**Hand-over after the customer visit: foldable camera quadcopter drone**

The customer is a consumer brand with no factory of its own. It sells gadgets to beginners and teenagers, and wants a folding four-rotor drone with a camera, built under contract. Volume is 100,000 a year. It is a cheap product, and cost outranks everything except safety.

**Carrying and size**
- Folded, it fits a tray of 150 x 105 x 75 mm without taking anything off.
- Open, it spans no more than 330 mm either way, propellers turning.
- Ready to fly, it weighs no more than 180 g. It carries no payload.

**Flying**
- The agreed rating is one 3.7 V lithium cell, 19 W in hover and 10 minutes a charge.
- It flies indoors and in calm, dry gardens.
- It holds its place over a patterned floor, and notices a wall on any of its four sides from half a metre.
- The pilot can tell nose from tail at dusk.
- Motors last 100 flying hours. Worn motors cause most of their present returns.

**Camera**
- The pilot tilts it from level to straight down, within two seconds.
- It lands on a table or wooden floor with the camera at any angle, and the camera stays clear.

**Handling**
- The battery comes out by hand. It charges within 90 minutes, out of the aircraft, from the 5 V micro-B USB leads that the brand already packs.
- One press on the aircraft cuts all power, even if the software hangs.
- A fall from 1 m onto a wooden floor should cost a propeller at most, and the owner replaces that with a small screwdriver.

It must work with the brand's existing 2.4 GHz handset and its phone app over Wi-Fi.

# The design

## What the tray and the battery demand

Hover power sets the rotor, and the tray sets how it is stowed. I budget 153 g, or 38 g a rotor. A disc of 58 mm radius covers 0.0106 m², so the ideal power is 0.375^1.5 / √(2 × 1.225 × 0.0106) = 1.4 W a rotor, 5.7 W for four. After the losses in small blades and motors, and about 2 W for the electronics, some 30% of the electrical power is left for that, which gives 19 W.

The other load cases:
- **Full throttle:** about 82 g a rotor (estimate), twice the weight in all. That is 0.8 N × 79 mm = 64 N mm at each arm's hinge.
- **Hard landing:** three times the weight on one foot, about 5 N. A front foot stands 90 mm from its hinge, so that is 450 N mm.

## Getting 300 mm of rotors into a 105 mm tray

| Choice | Taken | Alternative | Why it loses |
|---|---|---|---|
| Frame | Four folding arms | Fixed frame | Two discs across 105 mm are 52 mm each; power rises 116/52 = 2.2 times, to 42 W |
| Fold | Rear arms under front arms | All at one level | The 79 mm arms overlap, so they lie side by side: 92 + 2 × 19.4 = 131 mm wide |
| Propeller | Two hinged blades | One rigid piece | Laid along the folded arms it reaches 58 mm past both motors: about 205 mm long |
| Motor | Brushless, direct | Small brushed, geared | Brushes that small wear out well before 100 h |
| Tilt servo | Inside the camera pod | In a cheek beside it | A cheek has 6.7 − 2.4 = 4.3 mm inside; the servo is 6.2 mm thick |

The front arms sit 19.5 mm above the rear ones. The folded rear rotors pass under the front shoulders: their screw heads reach z = 33.2 mm and the shoulder starts at 33.6 mm. That 0.4 mm is why the hub is only 1 mm thick. The owner lays the blades along the arms first and folds the rear pair first.

Open, the front discs pass about 7 mm from the headlight housings in plan, so the rotor has little room to grow.

## Arms that fold but stay level

Each arm ends in a ring on a 4.6 mm post, with 0.15 mm of play. The ring runs between an 11.2 mm pad on the tub and ribs in the upper shell. End play of 0.06 mm over 11.2 mm lets the arm rock 0.3°. The 64 N mm of full thrust becomes a couple of about 6 N on those faces, and the 450 N mm of a hard landing one of about 40 N.

A sprung finger in the shell clicks past teeth on the ring. It should hold about 40 mN m, against a motor reaction of 8 mN m flat out and 14 mN m at peak. The finger stays pressed at both stops, so what creep leaves of that is to be tested.

The front arms carry 32.5 mm legs. Short legs under the rear motors and two belly feet reach the same ground plane.

## Rotors and current

The motor is a bought 1503 outrunner of 4000 rpm/V, on two MR52 bearings. Its torque constant is 60/(2π × 4000) = 2.4 mN m/A, so 8 mN m takes about 3.4 A plus idle current. The motor is rated at 9 mN m and peaks at 14.

The bought 900 mAh, 30C cell gives 27 A. Four motors at peak take 24 A, through a 30 A blade connector. The margin is thin, so the controllers ramp the throttle and release a stalled rotor.

## Camera, eyes and switch-off

The pod weighs about 7 g. Even with its centre of mass 10 mm off the axis it needs 0.7 mN m, and the servo is rated at 5. At 60°/s, 90° takes 1.5 s. A horn reaches out through the hollow left trunnion and is held by the cheek, so the servo turns itself and the pod. The leads leave through the right trunnion.

A belly camera watches the floor. On the roof, four infrared emitters are pulsed in turn, and one receiver sits in a screened well. The front arms show green lights and the rear ones red, and two headlights mark the nose.

The power button works a toggle chip that opens the battery's minus lead without the processor.

## Pieces and processes

At 100,000 a year every plastic piece is injection moulded.

| Pieces | Material | Reason or demand on the shape |
|---|---|---|
| Tub, upper shell, deck, button, nose bezel, camera tray, cheek cap, pod halves, turret base and cap, arm covers, battery case and lid | ABS | Cheap and stiff; walls mostly 0.95 to 1.2 mm |
| Four arms | PC-ABS | Tougher in falls; open channels, drawn vertically |
| Hubs, blades A and B | PA6 | Bends before it breaks |
| Servo horn | Acetal | Fine spline, little wear |
| Lenses, dome, light windows | PC | Clear or tinted |
| Camera face; its rim | Acrylic; chromed ABS | Gloss; covers the glue line |
| Boards | FR4 | Etched and populated |

Notches in the shells' rims lean 3° or more, because cavity and core shut on each other there. The pod halves part on the tilt axis and the turret through its four eyes, so round features need no slides.

Also bought: cameras, Wi-Fi module, servo, connectors, switch, thermistor, LEDs and screws.

## Wires through a hinge

Three motor wires and two light wires run in each arm's channel, round one side of the post, and into the body with a slack loop. They end in a keyed five-way plug. The servo, headlight, video and turret plugs have 3, 4, 5 and 7 ways, so none of these can be swapped.

## Building and repairing it

1. Set the motor on each arm, lay the wires in its channel and the light in its cover, and screw motor and cover on from below.
2. Build the pod, lay it in the camera tray and close the cheek cap.
3. Screw nose, camera unit, deck and main board to the tub; press on the button.
4. Set the arms on their posts and plug them in.
5. Screw the turret to the roof, plug it in with the roof held beside the body, then close the roof with four hinge screws and two nose screws from below.
6. Fit the hubs, then the blades by their hands; slide in the battery.

A blade comes off with one screw. Removing the roof's six screws frees all four arms.

## Check against the brief

| Target | Verdict |
|---|---|
| Tray 150 x 105 x 75 mm | Met as drawn: about 140 x 92 x 67 mm, blades included and the camera at 45°. Missed with the longer cell: 76 + 74 = 150 mm leaves no play |
| Span 330 mm | Met: 299 x 272 mm |
| 180 g | To be weighed: budget 153 g; a first sum of the pieces gives about 163 g, or 170 g with the longer cell |
| One 3.7 V cell | Met |
| 19 W in hover | Missed unless the mass comes down to 153 g; at 163 g it is 19 × (163/153)^1.5 = 21 W. The mouldings must lose about 17 g, by estimate 7 g of it for the longer cell, module and tail below; the fall test decides how thin their walls may go |
| 10 minutes | Missed: 0.9 Ah / 5.2 A = 10.4 min to a flat cell, 8.3 min with a fifth kept back, less at 163 g |
| Calm gardens; holding place; wall at 0.5 m | To be tested |
| Nose from tail at dusk | Met from below: green front, red rear. The windows face down, so the view from above is to be tested; if it fails, the arms need windows on top |
| Motors 100 h | To be tested |
| Tilt 90° in 2 s | Met: 1.5 s |
| Camera clear on landing | Met standing, by the sums: it clears by 16.7 − 15.0 = 1.7 mm at the worst tilt, about 0.9 mm after arm play and leg flex. In a hard landing the feet under the cheeks meet the floor first, 1.7 − 0.9 = 0.8 mm below the pod; that the tray bears it isn't shown yet |
| Battery out by hand | Not shown: the thumb latch takes about 3.5 N by estimate, but the pull of the six-blade connector has to be added |
| Charge in 90 min | To be tested: 0.9 Ah at 0.9 A is 60 min, plus the taper; 73 min plus taper with the longer cell. If that taper passes 17 min, the charge board needs more than 0.9 A |
| One press cuts power | Met by the circuit |
| 1 m fall | Missed until the camera tray is stronger and the horn has its spring: a knock on the pod reaches the servo's plastic gears. The rest is to be tested |
| Blade change with a screwdriver | Met |
| Handset and phone app | 2.4 GHz radio and Wi-Fi fitted; pairing to be tested |
| 100,000 a year | Moulding suits it; assembly, with 55 screws, has to be timed |
| Cheap | Not costed; to be priced before release |
| Safety | Open: the blades turn unguarded, their tips at up to 64 m/s. The customer has to be asked about guards, which the model lacks |

**Weak spots, all still open:**
- A front leg gives about 1 mm per newton (estimate), so on the legs alone a hard landing would touch the camera. Each cheek therefore has a fixed foot that ends 0.9 mm above the ground plane; if the cheek bends, it lifts the pod too. Should one foot take the whole 5 N, 16.5 mm ahead of the tub, that is 83 N mm. Half the camera tray's floor, 16.6 × 1.1 mm, then bears 83 / (16.6 × 1.1² / 6) = 25 N/mm², and ABS yields at about 40. But the load enters through one 6.7 mm wide cheek, so the peak at its corner has to be worked out. A carpet still reaches the camera. Even the plain floor yields at 8 N, which would need 200 mm to stop the 1.6 J of a 1 m fall, so the tray must be made stronger, and the fall test must include the feet.
- A rear arm's 0.3° of rock moves its folded rotor by 0.4 mm. That uses up the gap under the shoulder, so a screw head may rub there: the shoulder's underside must rise or the head get flatter.
- The servo has no slip clutch, so a knock on the pod reaches its plastic gears. For the 1 m fall, the cheek must hold the horn by a preloaded spring that stays firm up to the servo's rated 5 mN m but yields before the gears break; their strength has to be tested.
- A larger cell would cure the flight time, but the battery module has almost no height to spare. Cell and module must grow 10 mm in length instead, and the tail with them, so that the latch still stops short of the cell; folded, that makes 150 mm with the camera at 45°, so the module must save length elsewhere. The tails of the tub and the upper shell have to be reshaped for it, since the cell must not stand out of them. It gives 0.9 × 55/45 = 1.1 Ah where 5.2 A / 6 / 0.8 = 1.08 Ah is needed, so the ten minutes have to be proved in flight.

The model below still lacks the lighter mouldings, the stronger camera tray, the room under the shoulder, the horn's spring and the longer cell with its module and tail. I won't release it for tooling until all are in, since each answers a target of the brief.

design.py (build123d, millimetres) builds the pieces and their assembly, and ends with product, the parts list, where each made piece names the folder of its shop programs. Its other words: bodies: what moves as one, the first standing still; joins: how the copies of a body hold; joints: a tree, each at 0 in the pose drawn; stops: copies that meet at the end of a range; followers: pushed along until they touch; cables: drawn only; order: each copy with the way it comes from, and how far; show: about six seconds of the product at work; limbs: a latch, tab or flap that bends as part of its piece; yearly: how many are made in a year; spec: the ratings, loads, sizes and flows of such a product; drives: what moves each axis; tools: tool points with their payload; balances: it walks, flies, swims or balances. Part 1 of 3:

FILE: design.py
"""Folding camera quadcopter. The nose points to -y, +x is its left, and it stands on z = 0."""
import functools
import math

from build123d import *


# ---- Mouldings and screws
WALL, THIN, DRAFT, RIB_DRAFT = 1.2, 1.1, 1.0, 0.6
SMALL, SMALL_PILOT, SMALL_CLEAR, SMALL_POCKET, SMALL_BOSS, SMALL_CUP = 1.4, 1.1, 1.6, 3.0, 3.4, 4.9
LARGE, LARGE_PILOT, LARGE_CLEAR, LARGE_POCKET, LARGE_BOSS = 1.7, 1.35, 2.0, 3.5, 4.0
TINY, TINY_PILOT = 1.2, 0.95  # the servo's horn screw
METRIC, METRIC_PITCH, METRIC_CLEAR, METRIC_CUP = 1.6, 0.35, 1.8, 5.4  # M1.6, into the motors
PILOT_DEPTH, LEAD_IN, GLUE_PLAY = 4.7, 0.3, 0.25
SPIGOT_D, SPIGOT_H, DOWEL_D, DOWEL_H, SEAT_PLAY = 3.0, 0.8, 1.5, 1.5, 0.15  # what locates one moulding on the next
RELIEF = 0.2  # depth of styling panels and seams
CORNER_R, ROOT_R, SMALL_ROOT_R = 0.6, 0.4, 0.3  # inside corners: between walls, and at the roots of large and small ribs
SHUT_OFF = 3.0  # lean of the steps and notches in a rim, where the cavity shuts on the core

# ---- Body. Outlines are corners (x, y, radius) of the left half.
BELLY_Z, HIP_Z, SEAM_Z, SHOULDER_Z, ARCH_Z = 12.5, 23.3, 36.0, 33.6, 39.0
NOSE_Y, FRONT_Y, STEP_Y, TAIL_Y, FLANK_X = -60.0, -44.0, 21.5, 58.0, 20.6
HULL = [(18.6, FRONT_Y, 1.5), (FLANK_X, -41, 3), (FLANK_X, 30, 0)]
HOLD = [(FLANK_X, FRONT_Y, 4.4), HULL[-1]]  # inside, the hull's front corners are round
HIP = [(17, 21.8, 0), (32.4, 32, 2.5), (23.5, TAIL_Y, 7)]
SHOULDER = [(26.3, NOSE_Y, 2), (28.6, -48, 20), (28.6, -20, 8), (16.6, -0.5, 0)]
CANOPY = [*SHOULDER[:3], (FLANK_X, -7, 3), (FLANK_X, 31, 30), (16.4, TAIL_Y - WALL, 4)]
ROOF_BASE = 33.0
ROOF = [(-63, 27.4, 49.8, 4), (-49, 29.6, 52.8, 4), (-35, 29.8, 54.6, 4), (-21, 29.6, 55.1, 4), (-7, 25.6, 55, 3.8),
        (7, 22.4, 54.4, 3.5), (21, 21.9, 53.2, 3.3), (35, 21.4, 51.4, 3.2), (49, 19.4, 48.8, 3.2), (63, 17.4, 45, 3.2)]  # y, half width, crown, fullness
HIP_TOP, HIP_FALL_X, HIP_FALL_Y = 33.8, 0.27, 0.09  # height at the hip's root, and its fall outward and rearward
FOOT, CHINE_VENT = (13.5, 40.5), (17.6, 18.9, 7.0, 9.5)
NOSE_SCREW, NOSE_BOSS_Z = (23.3, -56), 37.6
BEZEL_SCREW = (6.0, 43.8)  # x, z
BAY = (12.0, -35.5, -16.0)  # opening for the video module: half width, from y, to y
TRAY_SCREWS = [(10, -38.5), (14, -14)]
DECK_SCREWS, DECK_Y, DECK_Z = [(15.4, -22), (17.4, 48)], (-25.0, 55.0), 27.2
BULKHEAD_Y, DECK_TAB_Y, GUIDE_END, FLANK_RIBS = -9.4, 8.0, 33.0, (0, 17)
MOUTH_LEAN = 7.0  # the upper half of the battery's opening widens to meet the lower half
RUNNER_X, RUNNER_PLAY, RUNNER_RAMP = (11.5, 12.5), 0.05, 3.0  # the battery slides between runners on floor and deck
BELLY_PANEL, GRILLE_X, GRILLE_Y, BELLY_SEAM_Y = (3.2, 13.0, -3.0, 24.0), (4.2, 6.4, 8.6, 10.8), (17.5, 22.5), 45.5
BUTTON_Y, BUTTON_D, BUTTON_TOP, COLLAR_Z, BUTTON_PLAY = 9.0, 8.0, 54.9, 50.6, 0.5

# ---- Nose
BAND = [(0, -70.6), (9, -69.9), (18, -66.6)]  # x, front
BAND_Z, PANEL_Z, LAMP_COLLAR = (38.8, 50.4), (41.0, 47.0), 0.4
LAMP, LAMP_TURN, LENS_D = (20.1, -67.4, 44.7), 36.0, 9.6
LAMP_ROWS = [(0, NOSE_Y + 1, 19.3, 44.2, 7.5, 7.6, 3.0), (19, -63.7, 19.4, 44.3, 7.2, 7.3, 2.9), (32, -66.4, 19.6, 44.4, 6.5, 6.9, 2.7),
             (LAMP_TURN, LAMP[1], LAMP[0], LAMP[2], 5.3, 6.1, 2.4)]  # slant, y, x, z, half width, half height, fullness
LED_Y, GATE_RELIEF = -61.0, 1.3  # a small relief in each lens's seat takes the gate's stub

# ---- Arms, in their own frame: the hinge at the origin, the underside on z = 0
HINGE_X, FRONT_HINGE_Y, REAR_HINGE_Y = 24.0, -33.5, 35.5
FRONT_Z, REAR_Z, FRONT_SWEEP, REAR_SWEEP = 32.5, 13.0, 29.0, 27.0
ARM_L, ARM_OFFSET, ARM_H = 79.0, 7.0, 11.3
NECK_Z, NECK_TOP, NECK_PLAY = 3.7, 10.0, 0.2
BEAM = [(1.6, -3.9, 0), (17.5, 2.2, 8), (73, 2.7, 0), (73, 11.3, 0), (13.2, 11.8, 12), (-1.8, 3.8, 0)]
KNEE_X, KNEE_SKEW, RAMP = 23.5, 0.73, 4.0
KNUCKLE_D, SLEEVE_D, BORE_D, POST_D = 11.6, 6.7, 4.75, 4.6
THRUST_D, END_PLAY, THRUST_RIBS = 11.2, 0.03, (0, 60, 150, 210, 290)  # the knuckle runs between the tub's pad and the shell's ribs, which hold the arm level
GROOVE_D, GROOVE_TOP, WINDOW = 9.2, 8.4, (230, 260)  # the wires pass one side of the sleeve and leave between these angles
GUSSET = [(3.2, -4.75, 0), (8.4, -1.2, 0), (6, -0.9, 0), (2, -3, 0)]  # blends the neck into the knuckle
CHANNEL = [(1.2, -3.0, 0), (17.3, 3.4, 4), (26, 2.3, 4), (61, 2.6, 4), (65, 3.5, 4), (73.6, 3.5, 0),
           (73.6, 10.5, 0), (65, 10.5, 4), (61, 11.4, 4), (25, 11.7, 4), (14, 10.2, 4), (-1.3, 2.9, 0)]  # the walls are thicker in the neck and at the pod
FINGER_ANGLE, FINGER_R, FINGER_W, FINGER_Z, FINGER_ROOT = 98.0, (6.9, 7.8), 6.0, 5.6, 18.7  # detent finger, which thickens toward its root
NOSE_R, TOOTH_R, CREST, TOOTH_LEAD, TOOTH_RAKE = 5.87, 6.5, 0.8, 9.5, 0.25  # the finger's nose and the knuckle's teeth have round crests, press at both stops, and hold 0.04 N m
STOP, STOP_T, STOP_H = (7.8, 11.0), 2.2, 2.6  # front stop block, along the neck
POD_D, POD_H, MOTOR_Z = 19.4, 9.7, 7.3
LEG_ANGLE, LEG_OUT, LEG_BEVELS = 23.0, 13.5, (0.9, 1.7, 0.6)  # bevels at the foot, the hip and the top
COVER_Z, COVER_GAP, COVER_SCREW_X, COVER_BOSS_Z = 0.3, 0.15, 29.5, 2.7
GATE_FLAT = 7.9  # from the motor's axis to a flat on the cover's rim, which keeps the gate's stub off the arm
LIGHT_X, LIGHT_L, LIGHT_W = 47.3, 22.5, 4.0
LIGHT_BOARD, LIGHT_BOARD_Z = (22.0, 5.6, 0.8), 2.4
MOTOR_SEAT_Z = 4.7  # where the motor screws bear

# ---- Motor 1503 and blades, from the underside of the motor's base
BELL_D, BELL_Z, BELL_TOP, BELL_PLATE = 19.0, 2.7, 9.7, 1.6
BASE_D, BASE_H, MOTOR_PCD, TUBE_D, TUBE_H = 14.5, 2.5, 11.0, 6.2, 7.2
KEY_ANGLES, KEY_R, KEY_W, PILOT_H = (60, 300), 6.5, 1.2, 1.2  # notches in the base, on keys in the arm's pilot
STATOR_D, STATOR_H, STATOR_Z, SLOTS, POLES = 15.0, 3.0, 3.8, 9, 12
SHAFT_D, BEARING_D, BEARING_H, BEARING_Z = 2.0, 5.0, 2.0, (0.5, 5.2)  # MR52
PIVOT_R, PIVOT_D, PIVOT_H, ROOT_D, ROOT_H, ROOT_PLAY = 5.5, 2.4, 1.5, 7.0, 1.3, 0.1
HUB_D, HUB_H, VENT_ANGLES = 15.0, 1.0, (60, 120, 240, 300)
BLADE = [(2, 2.4, -2.4, 0, 0.75, 1.1), (9, 3.9, -4.4, 9, 0.7, 1.15), (17, 5.6, -6.6, 19, -0.9, 1.1), (26, 5.8, -6.6, 19, -1.5, 1.0),
         (35, 5.0, -5.8, 17, -1.4, 0.9), (43, 3.7, -4.9, 15, -1.1, 0.85), (49, 2.2, -4.0, 13, -0.9, 0.8), (52.5, 0.2, -3.0, 12, -0.8, 0.75)]  # x, leading y, trailing y, pitch, height, thickness
BLADE_EDGE = 0.62
BLADE_SWING = [-102, 140]  # backward it meets the bell, forward its partner

# ---- Camera. The pod's frame has its origin on the tilt axis; its outlines are corners (x, z, radius).
TILT_Y, TILT_Z, TILT_RANGE = -60.5, 16.7, 90.0
POD_SECTION = [(8.2, -11.2, 2), (11.4, -8, 2), (12.3, 8.6, 2), (8.8, 12, 2)]
POD_FACE = [(5.3, -11.0, 1.4), (8.2, -7.9, 1.4), (9.7, 8.9, 1.4), (6.9, 11.8, 1.4)]
POD_ROOM_R, POD_TAPER = 3.5, 2.8  # the front half's room has rounder corners, and narrows toward the face
FACE_Y, POD_BEVEL_Y, POD_BACK_Y, FACE_BORDER, RIM_W = -10.0, -6.8, 12.3, 1.0, 1.05
FACE_GATE_Z = -9.55  # under the rim, the plate's lower edge is set back for the gate's stub
LENSES, LENS_HOLE = (5.7, -4.9), 6.6
POD_CORNER_R = 0.8  # inside corners of the back half
TRUNNION_D, TRUNNION_BORE, TRUNNION_X = 7.4, 5.4, 14.4
POD_SCREWS = [(6.4, -6.6), (-6.4, 6.6)]
SERVO_X, SERVO_Y, SERVO_T = (-6.0, 8.5), (-3.1, 10.1), 6.2
SPLINE_D, SPLINE_ROOT, SPLINE_TEETH, SPLINE_X = 3.0, 2.7, 15, (9.9, 11.8)  # the servo's output spline
HORN_X, HORN_W, HORN_L, HORN_HUB, HORN_SEAT_X = (15.2, 16.8), 3.0, 7.0, 5.0, 12.8
CAMERA_W, CAMERA_H, BARREL_D, BARREL_H = 8.0, 4.5, 6.3, 1.9
CHEEK = [(-9, -9.6, 7.8), (24, -4.9, 0), (24, 6.4, 0), (-9, 9.0, 7.8)]  # y, z, radius
CHEEK_X, CHEEK_BACK, CHEEK_SCREW = (12.9, 19.6), -44.2, (16.2, -67.0)
SKID_X, SKID_L, SKID_Z = (13.3, 14.5), 8.0, (0.9, 9.3)  # a foot under each cheek, from its tip to the cheek's wall, meets the floor before the pod does
TONGUE_X, TONGUE_H, SCREW_SEAT = (13.7, 16.1), 3.5, SPIGOT_H + WALL  # the cap's tail bears in the tub's front wall
TRAY, TRAY_Z = [(16.6, CHEEK_BACK - 0.6, 0), (16.6, -8, 3)], 10.3
BUMP, BUMP_Z, FLOW_Y = [(5.4, -35, 3), (5.4, -15, 3)], 7.8, -28.0
VENTS, VENT_Y = (7.2, 9.4, 11.6), (-34.5, -23.5)
FRONT_VENTS, FRONT_VENT_Y, SCOOP, SCREW_PAD = (-4, -2, 0, 2, 4), (-38.6, -36.0), (10.6, 14.2, -34.0, -17.5), (7.4, 0.6)
TRAY_DOWEL = (14.2, -30.0)
VIDEO, VIDEO_Y, VIDEO_Z, VIDEO_SCREW = (22.0, 18.0, 0.8), -25.8, 16.0, (8.6, -19.3)

# ---- Obstacle turret, in plan about its own centre
TURRET_Y, TURRET_Z, EYE_Z, TURRET_TOP = -25.5, 55.3, 58.4, 62.6
TURRET = [(7.5, -12.5, 1), (12.5, -7.5, 1), (12.5, 7.5, 1), (7.5, 12.5, 1)]
NOZZLE_D, NOZZLE_R, EYE_D, EMITTER_R, DOME_D, DOME_TOP = 5.8, 15.4, 3.25, 9.9, 4.8, 66.6
TURRET_SCREWS, TURRET_SEAT_Z, TURRET_SLOT = [(5.8, 5.8), (-5.8, -5.8)], 53.1, (10.4, 4.6)
TURRET_RIBS, TURRET_RIB = (-2, 0, 2), (0.9, 0.35)  # on each corner facet: places; width and height
TURRET_BOARD, LEAD_T, TURRET_DOWELS = (17.2, 17.2, 0.8), 0.5, [(5.8, -5.8), (-5.8, 5.8)]
WELL_D, PIPE_D, PIPE_Z, MIRROR_R = (6.0, 8.0), 3.8, 59.3, 1.6  # a well screens the receiver from the emitters; the dome's 45 deg dimple sends level echoes down its stem

# ---- Battery module
PACK_X, PACK_Y, PACK_Z, PACK_WALL, PACK_PLAY = 14.0, (-8.0, 64.0), (13.9, 26.9), 0.95, 0.25
PACK_LEAD, LID_LEAD = 0.8, 0.6  # chamfers on the nose
CELL, CELL_Y, CELL_Z = (25.0, 45.0, 8.0), 36.2, 17.0
PARTITION_Y, LEAD_NOTCH, END_RIB_Y = (12.35, 13.45), (3.8, 7.4, 17.7), (58.9, 60.1)  # the cell lies between a partition, which takes the plug's push off the board, and a rib of the lid
LATCH_X, LATCH_Y, LATCH_T, LATCH_BEND, LATCH_PLAY = 8.5, (40.0, 60.3), 1.25, 4.6, 0.35  # the lid's rib stops the tongue short of the cell
LATCH_RIBS = (2.2, 6.6)  # x; with them the latch lets go at about 3.5 N
BARB_X, BARB_Y, BARB_H, PAD_X, PAD_Y = 5.6, (50.5, 53.5), 0.9, 4.5, (51.5, 56.5)  # a barb on each side of the thumb pad
PACK_BOARD, PACK_BOARD_Y, PACK_BOARD_Z = (25.0, 19.0, 0.8), 2.7, 21.5
CHARGE_BOARD, CHARGE_LEADS, USB_W, USB_H = (25.6, 14.0, 0.8), (-10.5, 2.0), 8.8, 3.1  # its two wires: x, and y to each side
CHARGE_Z, CHARGE_SCREWS = 17.5, [(4.8, 4.7), (4.8, -4.7)]
CONNECTOR, BLADE_PITCH, POLE_BLADES, PLUG_NECK = (16.5, 6.0, 3.5), 2.5, 3, 7.5
THERMISTOR, THERMISTOR_AT, THERMISTOR_LEADS = (3.0, 1.5, 2.0), (-5.6, 19.0), (0.9, 5.4)  # at x, z on the cell's end; its holes: x to each side, y
PACK_VENTS, PACK_VENT = (-4.5, -1.5, 1.5), (1.2, 9.0)

# ---- Main board, about its own centre
MAIN_BOARD, MAIN_Z = (33.0, 74.0, 1.0), 32.4
MAIN_SCREWS, MAIN_DOWEL = [(13.5, -14.0), (13.5, 15.0)], (13.5, 20.5)
SOCKETS = {"lamps": (4, 0, -33.6, 0), "servo": (3, -10.5, -8.0, 0), "video": (5, 11.0, -8.0, 0), "turret": (7, 12.5, 7.0, 90)}  # JST SH: pins, x, y, turn; no two have the same pin count
ARM_SOCKET, ARM_SOCKET_AT, ARM_PITCH = (10.1, 5.3, 1.8), (10.0, 33.8), 1.7  # Hirose DF65, five ways; one in each corner, its mouth toward the board's end
SOCKET_H, SWITCH, SWITCH_BODY, SWITCH_H, PLUNGER_D, SWITCH_TRAVEL = 6.3, 6.0, 3.5, 7.0, 3.5, 0.25
POWER_Y = -13.0  # the pins of the battery's plug
LIGHT_LEADS, TAB_X, ANTENNA = (-8.6, -6.4), 6.0, (0, 33.0)

SLOPE, LEAN = math.tan(math.radians(DRAFT)), math.tan(math.radians(SHUT_OFF))
LAMP_AXIS = Vector(0, -1, 0).rotate(Axis.Z, LAMP_TURN)
LENS_GATE = Vector(LENS_D / 2, 0, 0).rotate(Axis.Z, LAMP_TURN)  # from the left lens's centre
MOTOR = (ARM_L, ARM_OFFSET)
MOTOR_SCREWS = [(MOTOR_PCD / 2 * math.cos(math.radians(a)), MOTOR_PCD / 2 * math.sin(math.radians(a))) for a in (0, 120, 240)]
FRONT_ARM = Location((-HINGE_X, FRONT_HINGE_Y, FRONT_Z), (0, 0, 180 + FRONT_SWEEP))  # the right front and the left rear arm have the same hand
REAR_ARM = Location((HINGE_X, REAR_HINGE_Y, REAR_Z), (0, 0, REAR_SWEEP))
BLADE_X = [BLADE_PITCH * (k + 0.5) for k in range(POLE_BLADES)]
TURRET_DECK, FACET = EYE_Z - LEAD_T / 2, sum(TURRET[2][:2]) / math.sqrt(2)
BOARD_TOP, SILL = MAIN_Z + MAIN_BOARD[2], PACK_BOARD_Z + PACK_BOARD[2]
UP, DOWN, AHEAD, ASTERN, LEFT = [0, 0, 1], [0, 0, -1], [0, -1, 0], [0, 1, 0], [1, 0, 0]
CUT = Mode.SUBTRACT


# ---------------------------------------------------------------- drafted forms

def whole(half):
    """An outline from its left half."""
    return [*half, *((-x, y, r) for x, y, r in reversed(half))]


def oblong(x0, x1, y0, y1, r=0.0):
    return [(x0, y0, r), (x1, y0, r), (x1, y1, r), (x0, y1, r)]


def outline(corners, inset=0.0, wall=0.0):
    """The wire through corners (x, y, radius), counter-clockwise, moved inward by inset; inside a wall its corners keep half that wall's radius."""
    points, turns = [Vector(x, y) for x, y, _ in corners], []
    for k, (point, (*_, r)) in enumerate(zip(points, corners)):
        a, b = (point - points[k - 1]).normalized(), (points[(k + 1) % len(points)] - point).normalized()
        bend = math.atan2(a.cross(b).Z, a.dot(b))
        corner = point + Vector(-a.Y - b.Y, a.X + b.X) * (inset / (1 + a.dot(b)))
        radius = r and max(r - inset * math.copysign(1, bend), 0.2 + wall / 2)
        run = radius * math.tan(abs(bend) / 2)
        turns.append((corner - a * run, corner + (b - a).normalized() * (radius / math.cos(bend / 2) - radius), corner + b * run))
    edges = []
    for k, (start, middle, end) in enumerate(turns):
        edges.append(Edge.make_line(turns[k - 1][2], start))
        if corners[k][2]:
            edges.append(Edge.make_three_point_arc(start, middle, end))
    return Wire(edges)


def blend(*sections, on=Plane.XY, smooth=False, wall=0.0):
    """A loft through sections (corners, height, inset) above a plane."""
    return Solid.make_loft([outline(corners, inset, wall).moved(on.location * Pos(0, 0, z)) for corners, z, inset in sections], ruled=not smooth)


def stack(corners, *levels, on=Plane.XY, wall=0.0):
    """One outline lofted through levels (height, inset)."""
    return blend(*((corners, z, inset) for z, inset in levels), on=on, wall=wall)


def prism(corners, z0, z1, draft=DRAFT, inset=0.0, on=Plane.XY):
    """An outline at z0, extruded to z1; it narrows by the draft, or widens if that is negative."""
    return stack(corners, (z0, inset), (z1, inset + abs(z1 - z0) * math.tan(math.radians(draft))), on=on)


def rib(x0, x1, y0, y1, tip, root, on=Plane.XY):
    """A rib that has these sizes at its tip."""
    return prism(oblong(x0, x1, y0, y1), tip, root, -RIB_DRAFT, on=on)


def brick(x0, x1, y0, y1, z0, z1):
    return Solid.make_box(x1 - x0, y1 - y0, z1 - z0, Plane((x0, y0, z0)))


def peg(x, y, z0, z1, d, draft=RIB_DRAFT, on=Plane.XY):
    """A pin or cored hole of diameter d at z0 that narrows toward z1."""
    foot, length = Plane((x, y, z0), z_dir=(0, 0, z1 - z0)), abs(z1 - z0)
    pin = Solid.make_cone(d / 2, d / 2 - length * math.tan(math.radians(draft)), length, foot) if draft else Solid.make_cylinder(d / 2, length, foot)
    return pin.moved(on.location)


def boss(x, y, tip, root, d, on=Plane.XY):
    """A boss of diameter d at its tip."""
    return peg(x, y, tip, root, d, -RIB_DRAFT, on)


def pilot(x, y, mouth, way, depth=PILOT_DEPTH, d=SMALL_PILOT, on=Plane.XY):
    """The hole for a self-tapping screw."""
    return peg(x, y, mouth, mouth + way * depth, d, 0, on)


def counterbore(x, y, mouth, seat, end, pocket=SMALL_POCKET, clear=SMALL_CLEAR, on=Plane.XY):
    """The pocket for a screw's head, and its clearance hole."""
    return [boss(x, y, seat, mouth, pocket, on), peg(x, y, seat, end, clear, RIB_DRAFT if abs(end - seat) > 3 else 0, on)]


def spigot(x, y, foot, way, d=SPIGOT_D, height=SPIGOT_H, on=Plane.XY):
    """A locating pin or collar with a lead-in."""
    neck = foot + way * (height - LEAD_IN)
    return one(peg(x, y, foot, neck, d, 0, on) + peg(x, y, neck, foot + way * height, d, 45, on))


def spigot_seat(x, y, mouth, way, d=SPIGOT_D, height=SPIGOT_H, on=Plane.XY):
    """The recess in which a spigot bottoms."""
    return peg(x, y, mouth, mouth + way * height, d + SEAT_PLAY, 0, on)


def wedge(corners, x0, x1):
    """A side view of corners (y, z), drawn from x0 to x1."""
    return prism([(y, z, 0) for y, z in corners], x0, x1, 0, on=Plane.YZ)


def polar(r, angle):
    return r * math.cos(math.radians(angle)), r * math.sin(math.radians(angle))


def twins(*solids):
    """Left-hand features with their right-hand copies."""
    return [*solids, *(s.mirror(Plane.YZ) for s in solids)]


def oval(half_w, half_h, fullness, turn):
    """A point of a superellipse."""
    c, s = math.cos(turn), math.sin(turn)
    return half_w * math.copysign(abs(c) ** (2 / fullness), c), half_h * math.copysign(abs(s) ** (2 / fullness), s)


def one(shape):
    return max(shape.solids(), key=lambda s: s.volume)


def creases(solid, side):
    """The edges at which a solid's faces meet in a ridge (1) or in a hollow (-1)."""
    normals, found = {}, ShapeList()
    for face in solid.faces():
        for edge in face.edges():
            normal = face.normal_at(edge @ 0.5)
            if edge in normals and side * (edge % 0.5).cross(normal).dot(normals[edge]) > 0.3:
                found.append(edge)
            normals[edge] = normal
    return found


def eased(room, mouth, radius=CORNER_R):
    """A room with its corners rounded, but for those round its mouth, which faces that way."""
    rim = room.faces().sort_by(Axis((0, 0, 0), mouth))[-1].edges()
    return room.fillet(radius, [edge for edge in creases(room, 1) if edge not in rim])


def hollows(piece, half_width, y0, y1, z0, z1):
    """The inside corners of a piece whose middles lie in this box."""
    within = lambda p: abs(p.X) < half_width and y0 < p.Y < y1 and z0 < p.Z < z1
    return creases(piece, -1).filter_by(lambda edge: within(edge @ 0.5))


AFT = Plane((0, 0, 0), x_dir=(1, 0, 0), z_dir=(0, -1, 0))  # sketches in x and z; heights on it are -y


# ---------------------------------------------------------------- body: skins and rooms

def hull(wall=0.0, top=SEAM_Z):
    """The tub between the flanks, with its chamfered chine; with a wall, the room inside."""
    return stack(whole(HOLD if wall == WALL else HULL), (BELLY_Z + wall, 3.2 + 0.3 * wall), (BELLY_Z + 2 + wall / 2, (SEAM_Z - BELLY_Z - 2) * SLOPE + wall), (top, wall))


def hip_floor(wall=0.0, top=HIP_Z):
    """The lower half of the tail, which spreads into the rear hinge lugs."""
    return stack(whole(HIP), (BELLY_Z + wall, 1.6 + 0.4 * wall), (BELLY_Z + 1.2 + wall / 2, (HIP_Z - BELLY_Z - 1.2) * SLOPE + wall), (top, wall))


def hip_cap(wall=0.0, bottom=HIP_Z):
    """The upper half of the tail, under a roof that falls outward and rearward."""
    gable = lambda y: whole([(34, 20, 0), (34, HIP_TOP - wall - HIP_FALL_X * 13 - HIP_FALL_Y * (y - 25), 0), (12, HIP_TOP - wall + HIP_FALL_X * 9 - HIP_FALL_Y * (y - 25), 0)])
    return one(prism(whole(HIP), bottom, 40, inset=wall) & blend((gable(20), -20, 0), (gable(60), -60, 0), on=AFT))


def roof(wall=0.0):
    """The crown of the upper shell, lofted from nose to tail."""
    sections = []
    for y, half, crown, fullness in ROOF:
        arch = [oval(half - wall, crown - wall - ROOF_BASE, fullness, math.radians(t)) for t in (2, 7, 17, 32, 50, 68, 82)]
        left = [Vector(half - wall, y, ROOF_BASE), *(Vector(x, y, ROOF_BASE + z) for x, z in arch)]
        points = [*left, *(Vector(-p.X, y, p.Z) for p in reversed(left))]
        feet = [points[-1], Vector(wall - half, y, 20), Vector(half - wall, y, 20), points[0]]
        steps = [0, 1.0, 1.9, 2.8, 3.7, 4.7, 5.9, 7.3]
        curve = Edge.make_spline(points, parameters=[*steps, *(17.6 - s for s in reversed(steps))])
        sections.append(Wire([curve, *(Edge.make_line(a, b) for a, b in zip(feet, feet[1:]))]))
    return Solid.make_loft(sections)


@functools.cache
def canopy(wall=0.0, bottom=HIP_Z):
    """The upper shell: drafted sides that meet the crown in a crease."""
    return one(prism(whole(CANOPY), bottom, 60, RIB_DRAFT, wall - (SEAM_Z - bottom) * math.tan(math.radians(RIB_DRAFT))) & roof(wall))


def arch(wall=0.0, front=NOSE_Y - 2):
    """The hollow under the nose, above the camera; with a wall, the hump over it."""
    back, low = FRONT_Y - 0.3 + 1.3 * wall, SEAM_Z if wall == WALL else SHOULDER_Z - 0.6
    half = lambda z: 20 + 1.5 * wall - 1.05 * (z - SHOULDER_Z)
    return blend((oblong(-half(low), half(low), front, back), low, 0), (oblong(-half(ARCH_Z + wall), half(ARCH_Z + wall), front + 0.1, back - 0.1), ARCH_Z + wall, 0))


def shoulder_pocket():
    """The hollow of the left shoulder"""
    return prism([(FLANK_X + 0.05, -27.5, 1), (27.2, -27.5, 1), (27.2, -21, 6), (FLANK_X + 0.05, -10.3, 0.5)], SEAM_Z, SHOULDER_Z + WALL)


def seam_step(side):
    """The seam steps down to the hips: what lies above its low part (1), or below its high part (-1)."""
    top = STEP_Y + 0.1 - (SEAM_Z - HIP_Z) * LEAN
    return prism(oblong(-70, 70, STEP_Y, 100), HIP_Z, 80, -SHUT_OFF) if side > 0 else prism(oblong(-70, 70, -100, top), SEAM_Z, -10, -SHUT_OFF)


def arm_slot(sweep, z0, z1, draft, bears):
    """The slot in which an arm swings: its ends lie along the open and the folded neck, and stop it at the height where it bears."""
    inner, outer = [Vector(x, y).rotate(Axis.Z, -90 - sweep) for x, y, _ in BEAM[:2]], [Vector(x, y) for x, y, _ in BEAM[:-3:-1]]
    fan = [outer[0], inner[0], inner[0] + (inner[1] - inner[0]) * 1.5, Vector(20, -25), outer[0] + (outer[1] - outer[0]) * 1.3]
    return prism([(p.X, p.Y, 0) for p in fan], z0, z1, draft, bears * SLOPE - (bears - z0) * LEAN - 0.03)


def front_slots():
    return twins(arm_slot(FRONT_SWEEP, SEAM_Z - FRONT_Z - 0.5, NECK_TOP + 0.6, SHUT_OFF, NECK_TOP).moved(FRONT_ARM))


def rear_slots():
    return twins(arm_slot(REAR_SWEEP, NECK_Z - NECK_PLAY, HIP_Z - REAR_Z + 0.5, -SHUT_OFF, NECK_Z - NECK_PLAY).moved(REAR_ARM))


def tunnel_mouth(side):
    """The upper (1) or lower (-1) half of the tail's opening for the battery."""
    end, lean = (DECK_Z, MOUTH_LEAN) if side > 0 else (BELLY_Z + WALL, SHUT_OFF)
    return prism(oblong(-PACK_X - PACK_PLAY, PACK_X + PACK_PLAY, TAIL_Y - 5, TAIL_Y + 2), end, HIP_Z - side, -lean)


def cheek_windows():
    """The tongues of the cheek cap bear on their tops; the camera's leads pass under the right one."""
    return twins(prism(oblong(TONGUE_X[0] - 0.1, TONGUE_X[1] + 0.1, FRONT_Y - 2, FRONT_Y + 4.2), TILT_Z + TONGUE_H + 0.05, BELLY_Z - 1, -SHUT_OFF))


def nose_window():
    """The upper shell is open behind the bezel."""
    return prism(oblong(-22.1, 22.1, NOSE_Y - 2, NOSE_Y + 3), SEAM_Z - 1, 47.4, SHUT_OFF)


def hinges():
    """Left hinges: x, y and the height of the arm's underside."""
    return [(HINGE_X, FRONT_HINGE_Y, FRONT_Z), (HINGE_X, REAR_HINGE_Y, REAR_Z)]


def thrust_pads():
    """The left pads on which the knuckles run: a disc on the shoulder, and a ring and a boss in the hip"""
    (front_x, front_y, front_z), (x, y, z) = hinges()
    top, root = z + NECK_Z - END_PLAY, BELLY_Z + WALL - 0.3
    disc = peg(front_x, front_y, SEAM_Z - 0.5, front_z + NECK_Z - END_PLAY, THRUST_D, 0) & brick(FLANK_X - WALL + 0.05, SHOULDER[1][0] - 0.1, -60, 0, 0, 60)
    corner = prism([(x + u, y + v, 0) for u, v in ((0, 0), polar(12, -85), polar(16, -20), polar(12, 45))], z + NECK_Z - NECK_PLAY - 0.1, root, 0) & hip_floor(WALL / 2)
    return [one(disc), one(boss(x, y, top, root, THRUST_D) + one(corner) - peg(x, y, top, root, THRUST_D - 2.2, 0)), boss(x, y, top, root, SLEEVE_D)]


def runner(z, face, y0, y1):
    """A rail for the battery on the left, from a wall at z to its face, with a ramp at the tail."""
    root = 2 * z - face
    return wedge([(y0, root), (y1, root), (y1, z), (y1 - RUNNER_RAMP, face), (y0, face)][::1 if face > z else -1], *RUNNER_X)


def make_tub():
    floor, guide = BELLY_Z + WALL, PACK_X + PACK_PLAY
    with BuildPart() as tub:
        add(stack(whole(SHOULDER), (SHOULDER_Z, 1.7), (SEAM_Z - 1, SLOPE), (SEAM_Z, 0)))  # shoulders, which carry the front arms
        add(stack([(NOSE_Y - 1, 30, 0), (FRONT_Y - 2, 30, 0), (FRONT_Y - 2, SHOULDER_Z, 0), (NOSE_Y - 1, SEAM_Z - 1.15, 0)], (-30, 0), (30, 0), on=Plane.YZ), mode=CUT)
        add(twins(eased(shoulder_pocket(), UP, ROOT_R)), mode=CUT)
        add([arch(WALL, NOSE_Y), *twins(prism(oblong(15, 21.8, NOSE_Y + 0.05, NOSE_Y + 1.35), SEAM_Z - 0.3, ARCH_Z - 0.2, RIB_DRAFT))])  # with a sill under each lamp
        add(eased(arch(), DOWN), mode=CUT)
        add([hull(), hip_floor()])
        add([eased(hull(WALL), UP), eased(hip_floor(WALL), UP)], mode=CUT)
        add(seam_step(1), mode=CUT)
        fillet(hollows(tub.part, FLANK_X + 1, FRONT_Y - 0.2, 0, SHOULDER_Z - 1, SEAM_Z - 0.2), CORNER_R)  # under the shoulders
        fillet(hollows(tub.part, FLANK_X + 1, STEP_Y + 1, TAIL_Y, BELLY_Z, HIP_Z), CORNER_R)  # where the hips leave the flanks
        add([*rear_slots(), tunnel_mouth(-1), *cheek_windows()], mode=CUT)
        foot = lambda w, front, back, r: oblong(FOOT[0] - w, FOOT[0] + w, FOOT[1] - front, FOOT[1] + back, r)
        add(twins(blend((foot(1.3, 1.5, 1.5, 0.8), 0, 0.5), (foot(1.3, 1.5, 1.5, 0.8), 0.7, 0), (foot(2.1, 4.5, 4.5, 0.8), BELLY_Z + 0.3, 0)),
                  prism(foot(2.4, 4.7, 5, 0.8), BELLY_Z - 1.4, BELLY_Z + 0.3, -5)))  # belly feet on their plinths
        add(twins(blend((foot(0.65, 1.6, 1.6, 0.4), 6, 0), (foot(1, 3.4, 3.4, 0.4), floor + 0.5, 0))), mode=CUT)
        # hinge posts on their pads
        add(twins(*thrust_pads()))
        for x, y, z in hinges():
            tip = z + NECK_TOP + END_PLAY
            add(twins(peg(x, y, z + NECK_Z - END_PLAY, tip - LEAD_IN, POST_D), peg(x, y, tip - LEAD_IN, tip, POST_D - 0.14, 45)))
        # the open stops: a block beside each front neck, and a rib behind the end of each rear slot
        (x0, y0, _), (x1, y1, _) = BEAM[:-3:-1]
        block = prism(oblong(*STOP, -0.03, STOP_T), NECK_Z - 1, NECK_Z + STOP_H).moved(FRONT_ARM * Location((x0, y0, 0), math.degrees(math.atan2(y1 - y0, x1 - x0))))
        add(twins(block, one(rib(DECK_SCREWS[1][0] + 1, 32, DECK_SCREWS[1][1] - 1.2, DECK_SCREWS[1][1], HIP_Z - 0.2, floor - 0.3) & hip_floor(WALL / 2))))
        # battery tunnel and its bulkhead
        inner, outer, face, back = guide + 0.15, guide + 1.15, BULKHEAD_Y - 0.1, BULKHEAD_Y - 1.1
        add(prism(whole([(outer, back, CORNER_R + 1), (outer, GUIDE_END, 0), (inner, GUIDE_END, 0), (inner, face, CORNER_R + 0.2)]), DECK_Z, floor - 0.3, -RIB_DRAFT))
        add(twins(rib(9.4, 10.6, BAY[2] + 0.6, BULKHEAD_Y - 0.5, SILL + 2, floor - 0.3)))  # buttresses
        fillet(hollows(tub.part, outer + 0.5, BAY[2], GUIDE_END + 1, floor - 0.1, SILL), ROOT_R)
        add(brick(-outer - 1, outer + 1, back - 1, face + 1, DECK_Z - 0.3, DECK_Z + 1), mode=CUT)  # the deck clears the bulkhead
        add(stack(oblong(-PLUG_NECK - PACK_PLAY, PLUG_NECK + PACK_PLAY, BULKHEAD_Y - 2, BULKHEAD_Y + 1), (SILL - PACK_PLAY, 0), (DECK_Z - 1, -0.07), (DECK_Z, -1)), mode=CUT)  # the plug drops into this notch
        add(twins(runner(floor, PACK_Z[0] - RUNNER_PLAY, BULKHEAD_Y - 0.5, TAIL_Y - 7)))
        # bosses for the deck, the camera tray, the nose screws and the bezel; tabs that locate the upper shell
        add(twins(*(boss(x, y, DECK_Z, floor - 0.3, SMALL_BOSS) for x, y in DECK_SCREWS), *(boss(x, y, BELLY_Z + PILOT_DEPTH + 1, floor - 0.3, SMALL_BOSS) for x, y in TRAY_SCREWS),
                  boss(*NOSE_SCREW, NOSE_BOSS_Z, SEAM_Z - 0.5, SMALL_CUP)))
        add(twins(*(one(rib(FLANK_X - 3, FLANK_X, y - 0.5, y + 0.5, SEAM_Z, floor) & hull(WALL / 2)) for y in FLANK_RIBS)))
        fillet(hollows(tub.part, FLANK_X, FLANK_RIBS[0] - 1, FLANK_RIBS[1] + 1, BELLY_Z + 5, SEAM_Z - 1), ROOT_R)
        add(twins(stack(oblong(inner, outer, DECK_TAB_Y - 2, DECK_TAB_Y + 2), (DECK_Z, 0), (DECK_Z + 0.8, 0), (DECK_Z + 1.1, 0.2))))  # tabs that locate the deck
        add(twins(*(prism(oblong(FLANK_X - 2.9, FLANK_X - WALL - 0.15, y - 0.48, y + 0.48), SEAM_Z, SEAM_Z + 1.8) for y in FLANK_RIBS)))
        add(prism(oblong(-10, 10, NOSE_Y + 0.1, NOSE_Y + 1.4), ARCH_Z + 0.5, BEZEL_SCREW[1] + 2.2, RIB_DRAFT))
        add(twins(prism(oblong(BEZEL_SCREW[0] - SMALL_CLEAR / 2, BEZEL_SCREW[0] + SMALL_CLEAR / 2, NOSE_Y - 1, NOSE_Y + 3), BEZEL_SCREW[1] - SMALL_CLEAR / 2, 48, -DRAFT)), mode=CUT)
        # holes
        holes = [*counterbore(*NOSE_SCREW, SHOULDER_Z, NOSE_BOSS_Z - 1.2, NOSE_BOSS_Z + 0.1), *(pilot(x, y, DECK_Z, -1) for x, y in DECK_SCREWS), *(pilot(x, y, BELLY_Z, 1) for x, y in TRAY_SCREWS),
                 spigot_seat(*TRAY_DOWEL, BELLY_Z, 1, DOWEL_D, DOWEL_H), brick(*CHINE_VENT, BELLY_Z - 1, floor + 2),
                 prism(oblong(*BELLY_PANEL, 0.8), BELLY_Z - 1, BELLY_Z + RELIEF, 0), *(prism(oblong(x - 0.5, x + 0.5, *GRILLE_Y, 0.45), BELLY_Z, floor + 0.1, 0) for x in GRILLE_X)]
        for x, y, z in hinges():
            holes += counterbore(x, y, z - 1, hinge_seat(z), z + NECK_TOP + 1, LARGE_POCKET, LARGE_CLEAR)
        add(twins(*holes), mode=CUT)
        add([prism(oblong(-BAY[0], BAY[0], *BAY[1:], 1.5), BELLY_Z - 1, floor + 1, 0), brick(-FOOT[0] + 3, FOOT[0] - 3, BELLY_SEAM_Y - 0.4, BELLY_SEAM_Y + 0.4, BELLY_Z - 1, BELLY_Z + RELIEF),
             brick(-LATCH_X - 0.5, LATCH_X + 0.5, BARB_Y[0] - 0.6, BARB_Y[1] + LATCH_PLAY, BELLY_Z - 1, floor + 0.1),  # the latch's catch, and the notch for its thumb pad
             brick(-PAD_X - 0.55, PAD_X + 0.55, PAD_Y[0] - 0.6, TAIL_Y + 1, BELLY_Z - 1, floor + 0.1)], mode=CUT)
    return tub.part


def hinge_seat(z):
    """Where the head of a hinge screw bears."""
    return z + NECK_Z - 1.2


def vee(crest, depth):
    """A square corner, rounded to its crest, whose base lies depth further out."""
    tip = crest - math.copysign(CREST * (math.sqrt(2) - 1), depth)
    return [(tip, 0, CREST), (tip + depth, -depth, 0), (tip + depth, depth, 0)]


def finger(place, root):
    """The detent finger beside a knuckle; the arm's teeth bend it outward, and its nose has a lead-in."""
    section = lambda face: oblong(face, FINGER_R[1], -FINGER_W / 2, FINGER_W / 2)
    spread = lambda z: (FINGER_Z - z) * math.tan(math.radians(RIB_DRAFT))
    plate = blend((section(FINGER_R[0]), FINGER_Z, 0), (section(FINGER_R[0] - 0.15), NECK_TOP, spread(NECK_TOP)), *((section(NOSE_R + 0.05), z, spread(z)) for z in (FINGER_ROOT, root)))
    nose = blend((vee(NOSE_R + 0.5, 1.5), FINGER_Z, 0), (vee(NOSE_R, 1.6), FINGER_Z + 0.6, 0), (vee(NOSE_R - 0.2, 1.8), root, 0))
    return one(plate + nose).moved(place * Rot(0, 0, FINGER_ANGLE))


def thrust_ribs(place):
    """The shell's boss for a hinge screw, with the ribs that bear on the knuckle."""
    tip, root = NECK_TOP + END_PLAY, NECK_TOP + 25
    ribs = [rib(0, THRUST_D / 2, -0.6, 0.6, tip, root).rotate(Axis.Z, a) for a in THRUST_RIBS]
    return one(boss(0, 0, tip, root, LARGE_BOSS) + ribs).moved(place)


def make_upper_shell():
    with BuildPart() as shell:
        add([canopy(), hip_cap()])
        fillet(creases(shell.part, -1), CORNER_R)
        add(peg(0, TURRET_Y, ROOF[3][2] - 1, TURRET_Z, 20, 20))  # the turret's seat
        add([eased(canopy(WALL, HIP_Z - 1), DOWN), eased(hip_cap(WALL, HIP_Z - 1), DOWN)], mode=CUT)
        add([seam_step(-1), *front_slots(), nose_window(), tunnel_mouth(1)], mode=CUT)
        # inside: hinge bosses with their thrust ribs, detent fingers, nose bosses, the button's collar
        skin = one(canopy(WALL / 2) + hip_cap(WALL / 2) + brick(-30, 30, 29, 50, 15, HIP_Z + 0.5))
        add(twins(*(one(feature & skin) for feature in (thrust_ribs(FRONT_ARM).mirror(Plane.YZ), thrust_ribs(REAR_ARM)))))
        front = hollows(shell.part, HINGE_X + THRUST_D, FRONT_HINGE_Y - 7, FRONT_HINGE_Y + 6, FRONT_Z + NECK_TOP + 1, ROOF[2][2]).filter_by(lambda edge: abs((edge @ 0.5).X) > HINGE_X - 7)
        rear = hollows(shell.part, HINGE_X + 1.5, REAR_HINGE_Y - 7, REAR_HINGE_Y + 7, HIP_TOP - 5, HIP_TOP - 1).filter_by(lambda edge: abs((edge @ 0.5).X) > HINGE_X - 3.5)
        fillet([*front, *rear], SMALL_ROOT_R)
        add(twins(*(one(feature & skin) for feature in (boss(*NOSE_SCREW, NOSE_BOSS_Z, 60, SMALL_BOSS), finger(FRONT_ARM, 25).mirror(Plane.YZ), finger(REAR_ARM, 45)))))
        fillet([*hollows(shell.part, HINGE_X - 3.5, FRONT_Y, FRONT_HINGE_Y - 5.5, COLLAR_Z, ROOF[2][2]),
                *hollows(shell.part, HINGE_X - 3.5, REAR_HINGE_Y + 6, TAIL_Y - 10, HIP_TOP - 5, HIP_TOP - 1)], ROOT_R)  # behind the fingers
        add([one(feature & skin) for feature in (boss(0, BUTTON_Y, COLLAR_Z, 60, BUTTON_D + 2.5), *(boss(x, TURRET_Y + y, TURRET_SEAT_Z, 60, LARGE_BOSS) for x, y in TURRET_SCREWS))])
        add([*twins(pilot(*NOSE_SCREW, NOSE_BOSS_Z, 1), *(pilot(x, y, z + NECK_TOP + END_PLAY, 1, 7, LARGE_PILOT) for x, y, z in hinges())),
             boss(0, BUTTON_Y, COLLAR_Z - 1, 60, BUTTON_D + 0.25), peg(0, BUTTON_Y, COLLAR_Z, COLLAR_Z + 1, BUTTON_D + 0.25 + 2 * LEAD_IN, 45),
             *(peg(x, TURRET_Y + y, TURRET_SEAT_Z - 1, 60, SMALL_CLEAR, 0) for x, y in TURRET_SCREWS), *(spigot_seat(x, TURRET_Y + y, TURRET_Z, -1, DOWEL_D, 3) for x, y in TURRET_DOWELS),
             prism(oblong(-TURRET_SLOT[0] / 2, TURRET_SLOT[0] / 2, TURRET_Y - TURRET_SLOT[1] / 2, TURRET_Y + TURRET_SLOT[1] / 2, 0.6), 52, 60, 0)], mode=CUT)
    return shell.part


def make_deck():
    """The roof of the battery tunnel, which carries the main board"""
    top = DECK_Z + WALL
    with BuildPart() as deck:
        with BuildSketch(Plane.XY.offset(DECK_Z)):
            with Locations((0, sum(DECK_Y) / 2)):
                RectangleRounded(2 * PACK_X + 3.4, DECK_Y[1] - DECK_Y[0], 2)
            with Locations([(side * x, y) for x, y in DECK_SCREWS for side in (1, -1)]):
                Circle(2.4)
                Circle(SMALL_CLEAR / 2, mode=CUT)
            with Locations((0, 27)), GridLocations(8, 10, 3, 5):
                Circle(2.6, mode=CUT)
            with Locations((0, BULKHEAD_Y)):
                RectangleRounded(CONNECTOR[0] + 2.5, 13, 1, mode=CUT)  # way for the battery's plug
            with Locations(both((PACK_X + PACK_PLAY + 1.05, DECK_TAB_Y))):
                Rectangle(2, 4.2, mode=CUT)
        extrude(amount=WALL)
        add(twins(*(boss(x, y, MAIN_Z, top, SMALL_BOSS) for x, y in MAIN_SCREWS), boss(*MAIN_DOWEL, MAIN_Z, top, 2.4), spigot(*MAIN_DOWEL, MAIN_Z, 1, DOWEL_D, DOWEL_H),
                  runner(DECK_Z, PACK_Z[1] + 2 * RUNNER_PLAY, PACK_Y[0], DECK_Y[1] - 0.5)))
        add(twins(*(pilot(x, y, MAIN_Z, -1, MAIN_Z - DECK_Z) for x, y in MAIN_SCREWS)), mode=CUT)
    return deck.part


def make_power_button():
    """The power button: a cap with a flange under the roof, on a tube that is pressed onto the switch's plunger"""
    with BuildPart() as button:
        with BuildSketch(Plane.XZ):
            seat, flange, r, grip = BOARD_TOP + SWITCH_H, COLLAR_Z - BUTTON_PLAY, BUTTON_D / 2, (PLUNGER_D - 0.05) / 2
            foot = seat - 2.6
            Polygon((0, BUTTON_TOP - 1.4), (1.1, BUTTON_TOP - 1.4), (1.25, seat), (grip, seat), (grip, foot + LEAD_IN), (grip + LEAD_IN, foot), (2.8, foot), (2.92, flange - 1),
                    (r + 1, flange - 1), (r + 1, flange), (r, flange), (r - 0.06, BUTTON_TOP - 0.6), (r - 0.6, BUTTON_TOP - 0.1), (0, BUTTON_TOP), align=None)
        revolve(axis=Axis.Z)
    return button.part


# ---------------------------------------------------------------- nose

def band(wall=0.0):
    """The bowed band between the lamps."""
    low, high = BAND_Z
    section = lambda front: [(front, low + 0.5, 2.4), (NOSE_Y + 3, low - 0.1, 0), (NOSE_Y + 3, high + 0.6, 0), (front + 0.9, high - 2.1, 2.2)]
    rows = [*((-x, front) for x, front in reversed(BAND[1:])), *BAND]
    return blend(*((section(front), x, wall) for x, front in rows), on=Plane.YZ, smooth=True)


def lamp_housing(wall=0.0, rows=LAMP_ROWS):
    """The left lamp's housing: its sections turn outward toward the lens."""
    sections = []
    for k, (slant, y, x, z, half_w, half_h, fullness) in enumerate(rows):
        ring = [oval(half_w - wall * (1 - 0.15 * k), half_h - wall * (1 - 0.15 * k), fullness, math.radians(t)) for t in range(15, 375, 30)]
        points = [Vector(x + u, y + 0.7 * k * wall + u * math.tan(math.radians(slant)), z + v) for u, v in ring]
        sections.append(Wire([Edge.make_spline(points, periodic=True, parameters=list(range(13)))]))
    return Solid.make_loft(sections)


def lamp_collar():
    """The raised band round the root of the left housing."""
    return lamp_housing(-LAMP_COLLAR, LAMP_ROWS[:2])


def lens_disc(d, y0, y1):
    """A round of the left lens's slanted plane, drawn along y from y0 to y1 behind that plane."""
    face = Plane(Vector(LAMP) + Vector(0, y0, 0), x_dir=(0, 0, 1), z_dir=LAMP_AXIS)
    return Solid.extrude(Face(Wire.make_circle(d / 2, face)), (0, y1 - y0, 0))


def make_nose_bezel():
    with BuildPart() as bezel:
        add(band())
        add(one(prism(oblong(-16, 16, *PANEL_Z), 64, 75, 0, on=AFT) - band().moved(Pos(0, RELIEF, 0))), mode=CUT)  # sunk panel
        add(twins(one(lamp_housing() + lamp_collar())))
        add(brick(-30, 30, NOSE_Y - 0.05, NOSE_Y + 5, 30, 60), mode=CUT)
        add(twins(lamp_housing(WALL)), mode=CUT)
        add(band(WALL), mode=CUT)
        add(twins(one(boss(*BEZEL_SCREW, -NOSE_Y - 0.15, 75, SMALL_BOSS, AFT) & band(WALL / 2))))
        add(twins(lens_disc(LENS_D + GLUE_PLAY, -1, 1.2), lens_disc(GATE_RELIEF, -1, 1.2).moved(Pos(LENS_GATE)), lens_disc(LENS_D - 1.8, 0, 3.6), pilot(*BEZEL_SCREW, -NOSE_Y - 0.15, 1, on=AFT)), mode=CUT)
    return bezel.part


def make_headlight_lens():
    """The left lens, with a socket for its LED; turned over, it is the right one."""
    x, y, z = LAMP
    with BuildPart() as lens:
        add(lens_disc(LENS_D, -2, 1.2))
        add(Solid.make_sphere(20).moved(Pos(Vector(LAMP) - LAMP_AXIS * 19.2)), mode=Mode.INTERSECT)
        add(one(boss(x, z, -LED_Y + 1, -y + 3, 5.4, AFT) & lens_disc(LENS_D, 0.8, 12)))
        add(boss(x, z, -y - 1.1, -LED_Y, 3 + GLUE_PLAY, AFT), mode=CUT)
    return lens.part


# ---------------------------------------------------------------- arms

def under_arm(lift=0.0):
    """All that lies below the arm's underside, which climbs a skewed ramp to the neck."""
    def profile(y):
        knee = KNEE_X - KNEE_SKEW * (y - ARM_OFFSET) + 0.4 * lift
        return [(-30, -60, 0), (120, -60, 0), (120, lift, 0), (knee, lift, 0), (knee - RAMP, NECK_Z + lift, 0), (-30, NECK_Z + lift, 0)]
    return blend((profile(30), -30, 0), (profile(-20), 20, 0), on=AFT)


def beam(wall=0.0):
    """The arm's beam; with a wall, its channel."""
    neck = GROOVE_TOP + wall if wall else NECK_TOP
    top = [(-8, -2, 0), (80, -2, 0), (80, POD_H, 0), (68.8, POD_H, 0), (66.2, ARM_H + 0.2, 0), (19.8, ARM_H + 0.2, 0), (16, neck, 0), (-8, neck, 0)]
    sides = stack(CHANNEL if wall else BEAM, (-1, wall - SLOPE), (ARM_H - 0.8 - 0.4 * wall, wall + (ARM_H - 0.8) * SLOPE), (ARM_H - wall, 1 + 0.4 * wall))
    return one(sides & stack(top, (-20, wall), (10, wall), on=AFT))


def lead_way():
    """The groove round one side of the sleeve, and the window by which the wires enter the body; the rest of the knuckle is solid."""
    sector = prism([(0.5, -1, 0), *((*polar(9, a), 0) for a in (WINDOW[0] + 5, 290, 340, 20))], NECK_Z - 1, GROOVE_TOP, RIB_DRAFT)
    window = prism([(*polar(r, a), 0) for r, a in ((3.3, WINDOW[0] + 12), (8, WINDOW[0] - 8), (8, WINDOW[1] - 4), (3.3, WINDOW[1] + 26))], NECK_Z - 1, GROOVE_TOP, SHUT_OFF, -0.1)
    return [one(peg(0, 0, NECK_Z, GROOVE_TOP, GROOVE_D) & sector), window]


def tooth():
    """A detent tooth: raked as the bent finger leans, with a lead-in on top."""
    return blend((vee(TOOTH_R + TOOTH_RAKE, -2), NECK_Z, 0), (vee(TOOTH_R, -1.8), NECK_TOP - 0.9, 0), (vee(TOOTH_R - 0.95, -1.3), NECK_TOP - 0.1, 0))

def leg_groove():
    """The long leg is cored from its inner side."""
    return prism(oblong(7.5, LEG_OUT - 1.7, -1.7, 1.7), -FRONT_Z - 1, 4.2, 0.55).moved(Pos(MOTOR) * Rot(0, 0, LEG_ANGLE))


def arm_rooms():
    """What is hollow in an arm from below."""
    return [beam(THIN), *lead_way(), peg(*MOTOR, 0, MOTOR_Z - WALL, POD_D - 2 * THIN)]


@functools.cache
def arm(front):
    """A right front or a left rear arm: a channel from the knuckle to the motor's pod."""
    fold = 90 + (FRONT_SWEEP if front else REAR_SWEEP)
    with BuildPart() as link:
        add([beam(), peg(0, 0, NECK_Z, NECK_TOP, KNUCKLE_D, DRAFT), prism(GUSSET, NECK_Z, NECK_TOP), peg(*MOTOR, 0, POD_H, POD_D, DRAFT)])
        add([tooth().rotate(Axis.Z, a) for a in (FINGER_ANGLE + TOOTH_LEAD, FINGER_ANGLE + fold - TOOTH_LEAD)])
        add(under_arm(), mode=CUT)
        if front:
            section = lambda inner, outer, half, bevel: [(inner, -half, 0.9), (outer - bevel, -half, 0.3), (outer, bevel - half, 0.3), (outer, half - bevel, 0.3), (outer - bevel, half, 0.3), (inner, half, 0.9)]
            foot, hip, top = section(10, LEG_OUT - 0.45, 2.8, LEG_BEVELS[0]), section(7.4, LEG_OUT, 4.5, LEG_BEVELS[1]), section(7.5, 9.5, 4.1, LEG_BEVELS[2])
            add(blend((foot, -FRONT_Z, 0), (hip, 0, 0), (hip, 5.4, 0.1), (top, 9, 0))
                .moved(Pos(MOTOR) * Rot(0, 0, LEG_ANGLE)))
            add([leg_groove(), boss(*MOTOR, 0, -FRONT_Z, POD_D - 2 * THIN)], mode=CUT)
        add([*arm_rooms(), spigot_seat(*MOTOR, MOTOR_Z, 1, BASE_D, POD_H - MOTOR_Z), peg(*MOTOR, POD_H, MOTOR_Z + PILOT_H, POD_D - 2.4, 45)], mode=CUT)
        add([rib(KEY_R, BASE_D / 2 + 0.4, -KEY_W / 2, KEY_W / 2, MOTOR_Z + PILOT_H - 0.1, MOTOR_Z - 0.3).moved(Pos(MOTOR) * Rot(0, 0, a)) for a in KEY_ANGLES])
        # sleeve for the hinge post, boss for the cover, pegs that hold the light board down
        add([boss(0, 0, NECK_Z, NECK_TOP - 0.5, SLEEVE_D), boss(COVER_SCREW_X, ARM_OFFSET, COVER_BOSS_Z, ARM_H - 0.5, SMALL_BOSS),
             *(boss(LIGHT_X + x, ARM_OFFSET, LIGHT_BOARD_Z + LIGHT_BOARD[2], ARM_H - 0.5, 1.5) for x in (-2, 8))])
        add([peg(0, 0, NECK_Z, NECK_TOP, BORE_D), peg(0, 0, NECK_Z, NECK_Z + 2 * LEAD_IN, BORE_D + 2 * LEAD_IN, 45), pilot(COVER_SCREW_X, ARM_OFFSET, COVER_BOSS_Z, 1)], mode=CUT)
        with Locations((*MOTOR, MOTOR_Z - WALL / 2)):
            Cylinder(2.8, 2, mode=CUT)  # room for the shaft's clip
            with Locations(MOTOR_SCREWS):
                Cylinder(METRIC_CLEAR / 2, 2, mode=CUT)
    return link.part


def short_leg(wall=0.0):
    """The rear leg under the motor; with a wall, its core."""
    section = lambda along, across: oblong(ARM_L - along, ARM_L + along, ARM_OFFSET - across, ARM_OFFSET + across, 1.2)
    return blend((section(2.2, 2.1), wall - REAR_Z, wall), (section(3.3, 2.9), COVER_Z + 0.5 + wall, wall))


@functools.cache
def arm_cover(front):
    """The cover that closes an arm from below; the motor's screws hold its outer end."""
    with BuildPart() as cover:
        add([prism(CHANNEL, -1, 7, 0, THIN + COVER_GAP + 0.05), peg(*MOTOR, -1, 7, POD_D - 2 * (THIN + COVER_GAP), 0)])
        add(under_arm(COVER_Z + THIN), mode=Mode.INTERSECT)
        add([under_arm(COVER_Z), peg(0, 0, 0, 8, GROOVE_D + 1.1, 0), brick(-9, 2.5, -9, 9, 0, 8), brick(-9, 9, GATE_FLAT, POD_D, 0, 8).moved(Pos(MOTOR))], mode=CUT)
        add([boss(COVER_SCREW_X, ARM_OFFSET, COVER_BOSS_Z, 1, SMALL_CUP), *(boss(ARM_L + x, ARM_OFFSET + y, MOTOR_Z - WALL, 1, METRIC_CUP) for x, y in MOTOR_SCREWS)])
        if not front:
            add(short_leg())
            add(short_leg(1.0), mode=CUT)
        add(counterbore(COVER_SCREW_X, ARM_OFFSET, 0, COVER_BOSS_Z - THIN, COVER_BOSS_Z + 0.1), mode=CUT)
        for x, y in MOTOR_SCREWS:
            add(counterbore(ARM_L + x, ARM_OFFSET + y, 0, MOTOR_SEAT_Z, MOTOR_Z, LARGE_POCKET, METRIC_CLEAR), mode=CUT)
        with BuildSketch():
            with Locations((LIGHT_X, ARM_OFFSET)):
                SlotOverall(LIGHT_L + 0.2, LIGHT_W + 0.2)
        extrude(amount=2, mode=CUT)
    return cover.part


def other_hand(piece):
    with BuildPart() as mirrored:
        add(piece.mirror(Plane.XZ))
    return mirrored.part


def make_front_arm_right():
    return arm(True)


def make_front_arm_left():
    return other_hand(arm(True))


def make_rear_arm_left():
    return arm(False)


def make_rear_arm_right():
    return other_hand(arm(False))


def make_front_cover_right():
    return arm_cover(True)


def make_front_cover_left():
    return other_hand(arm_cover(True))


def make_rear_cover_left():
    return arm_cover(False)


def make_rear_cover_right():
    return other_hand(arm_cover(False))


def make_light_window():
    with BuildPart() as window:
        with BuildSketch(Plane.XY.offset(-0.6)):
            SlotOverall(LIGHT_L, LIGHT_W)
        extrude(amount=0.6 + COVER_Z + THIN)
        fillet(window.faces().sort_by(Axis.Z)[0].edges(), 0.9)
        with BuildSketch(Plane.XY.offset(COVER_Z + THIN)):
            RectangleRounded(LIGHT_L + 2.4, LIGHT_BOARD[1] + 0.2, 1)  # flange
        extrude(amount=LIGHT_BOARD_Z - COVER_Z - THIN)
        with BuildSketch(Plane.XY.offset(LIGHT_BOARD_Z)):
            SlotOverall(LIGHT_L - 2, LIGHT_W - 2)  # room for the LED
        extrude(amount=-1.9, mode=CUT)
    return window.part


# ---------------------------------------------------------------- rotors

def blade_line(row, share):
    """A point of a blade section's mean line, from the trailing (0) to the leading edge (1)."""
    x, lead, trail, pitch, height, _ = row
    chord = lead - trail
    return Vector(x, trail + share * chord, height + chord * ((share - 0.5) * math.tan(math.radians(pitch)) + 0.012 * pitch * share * (1 - share)))
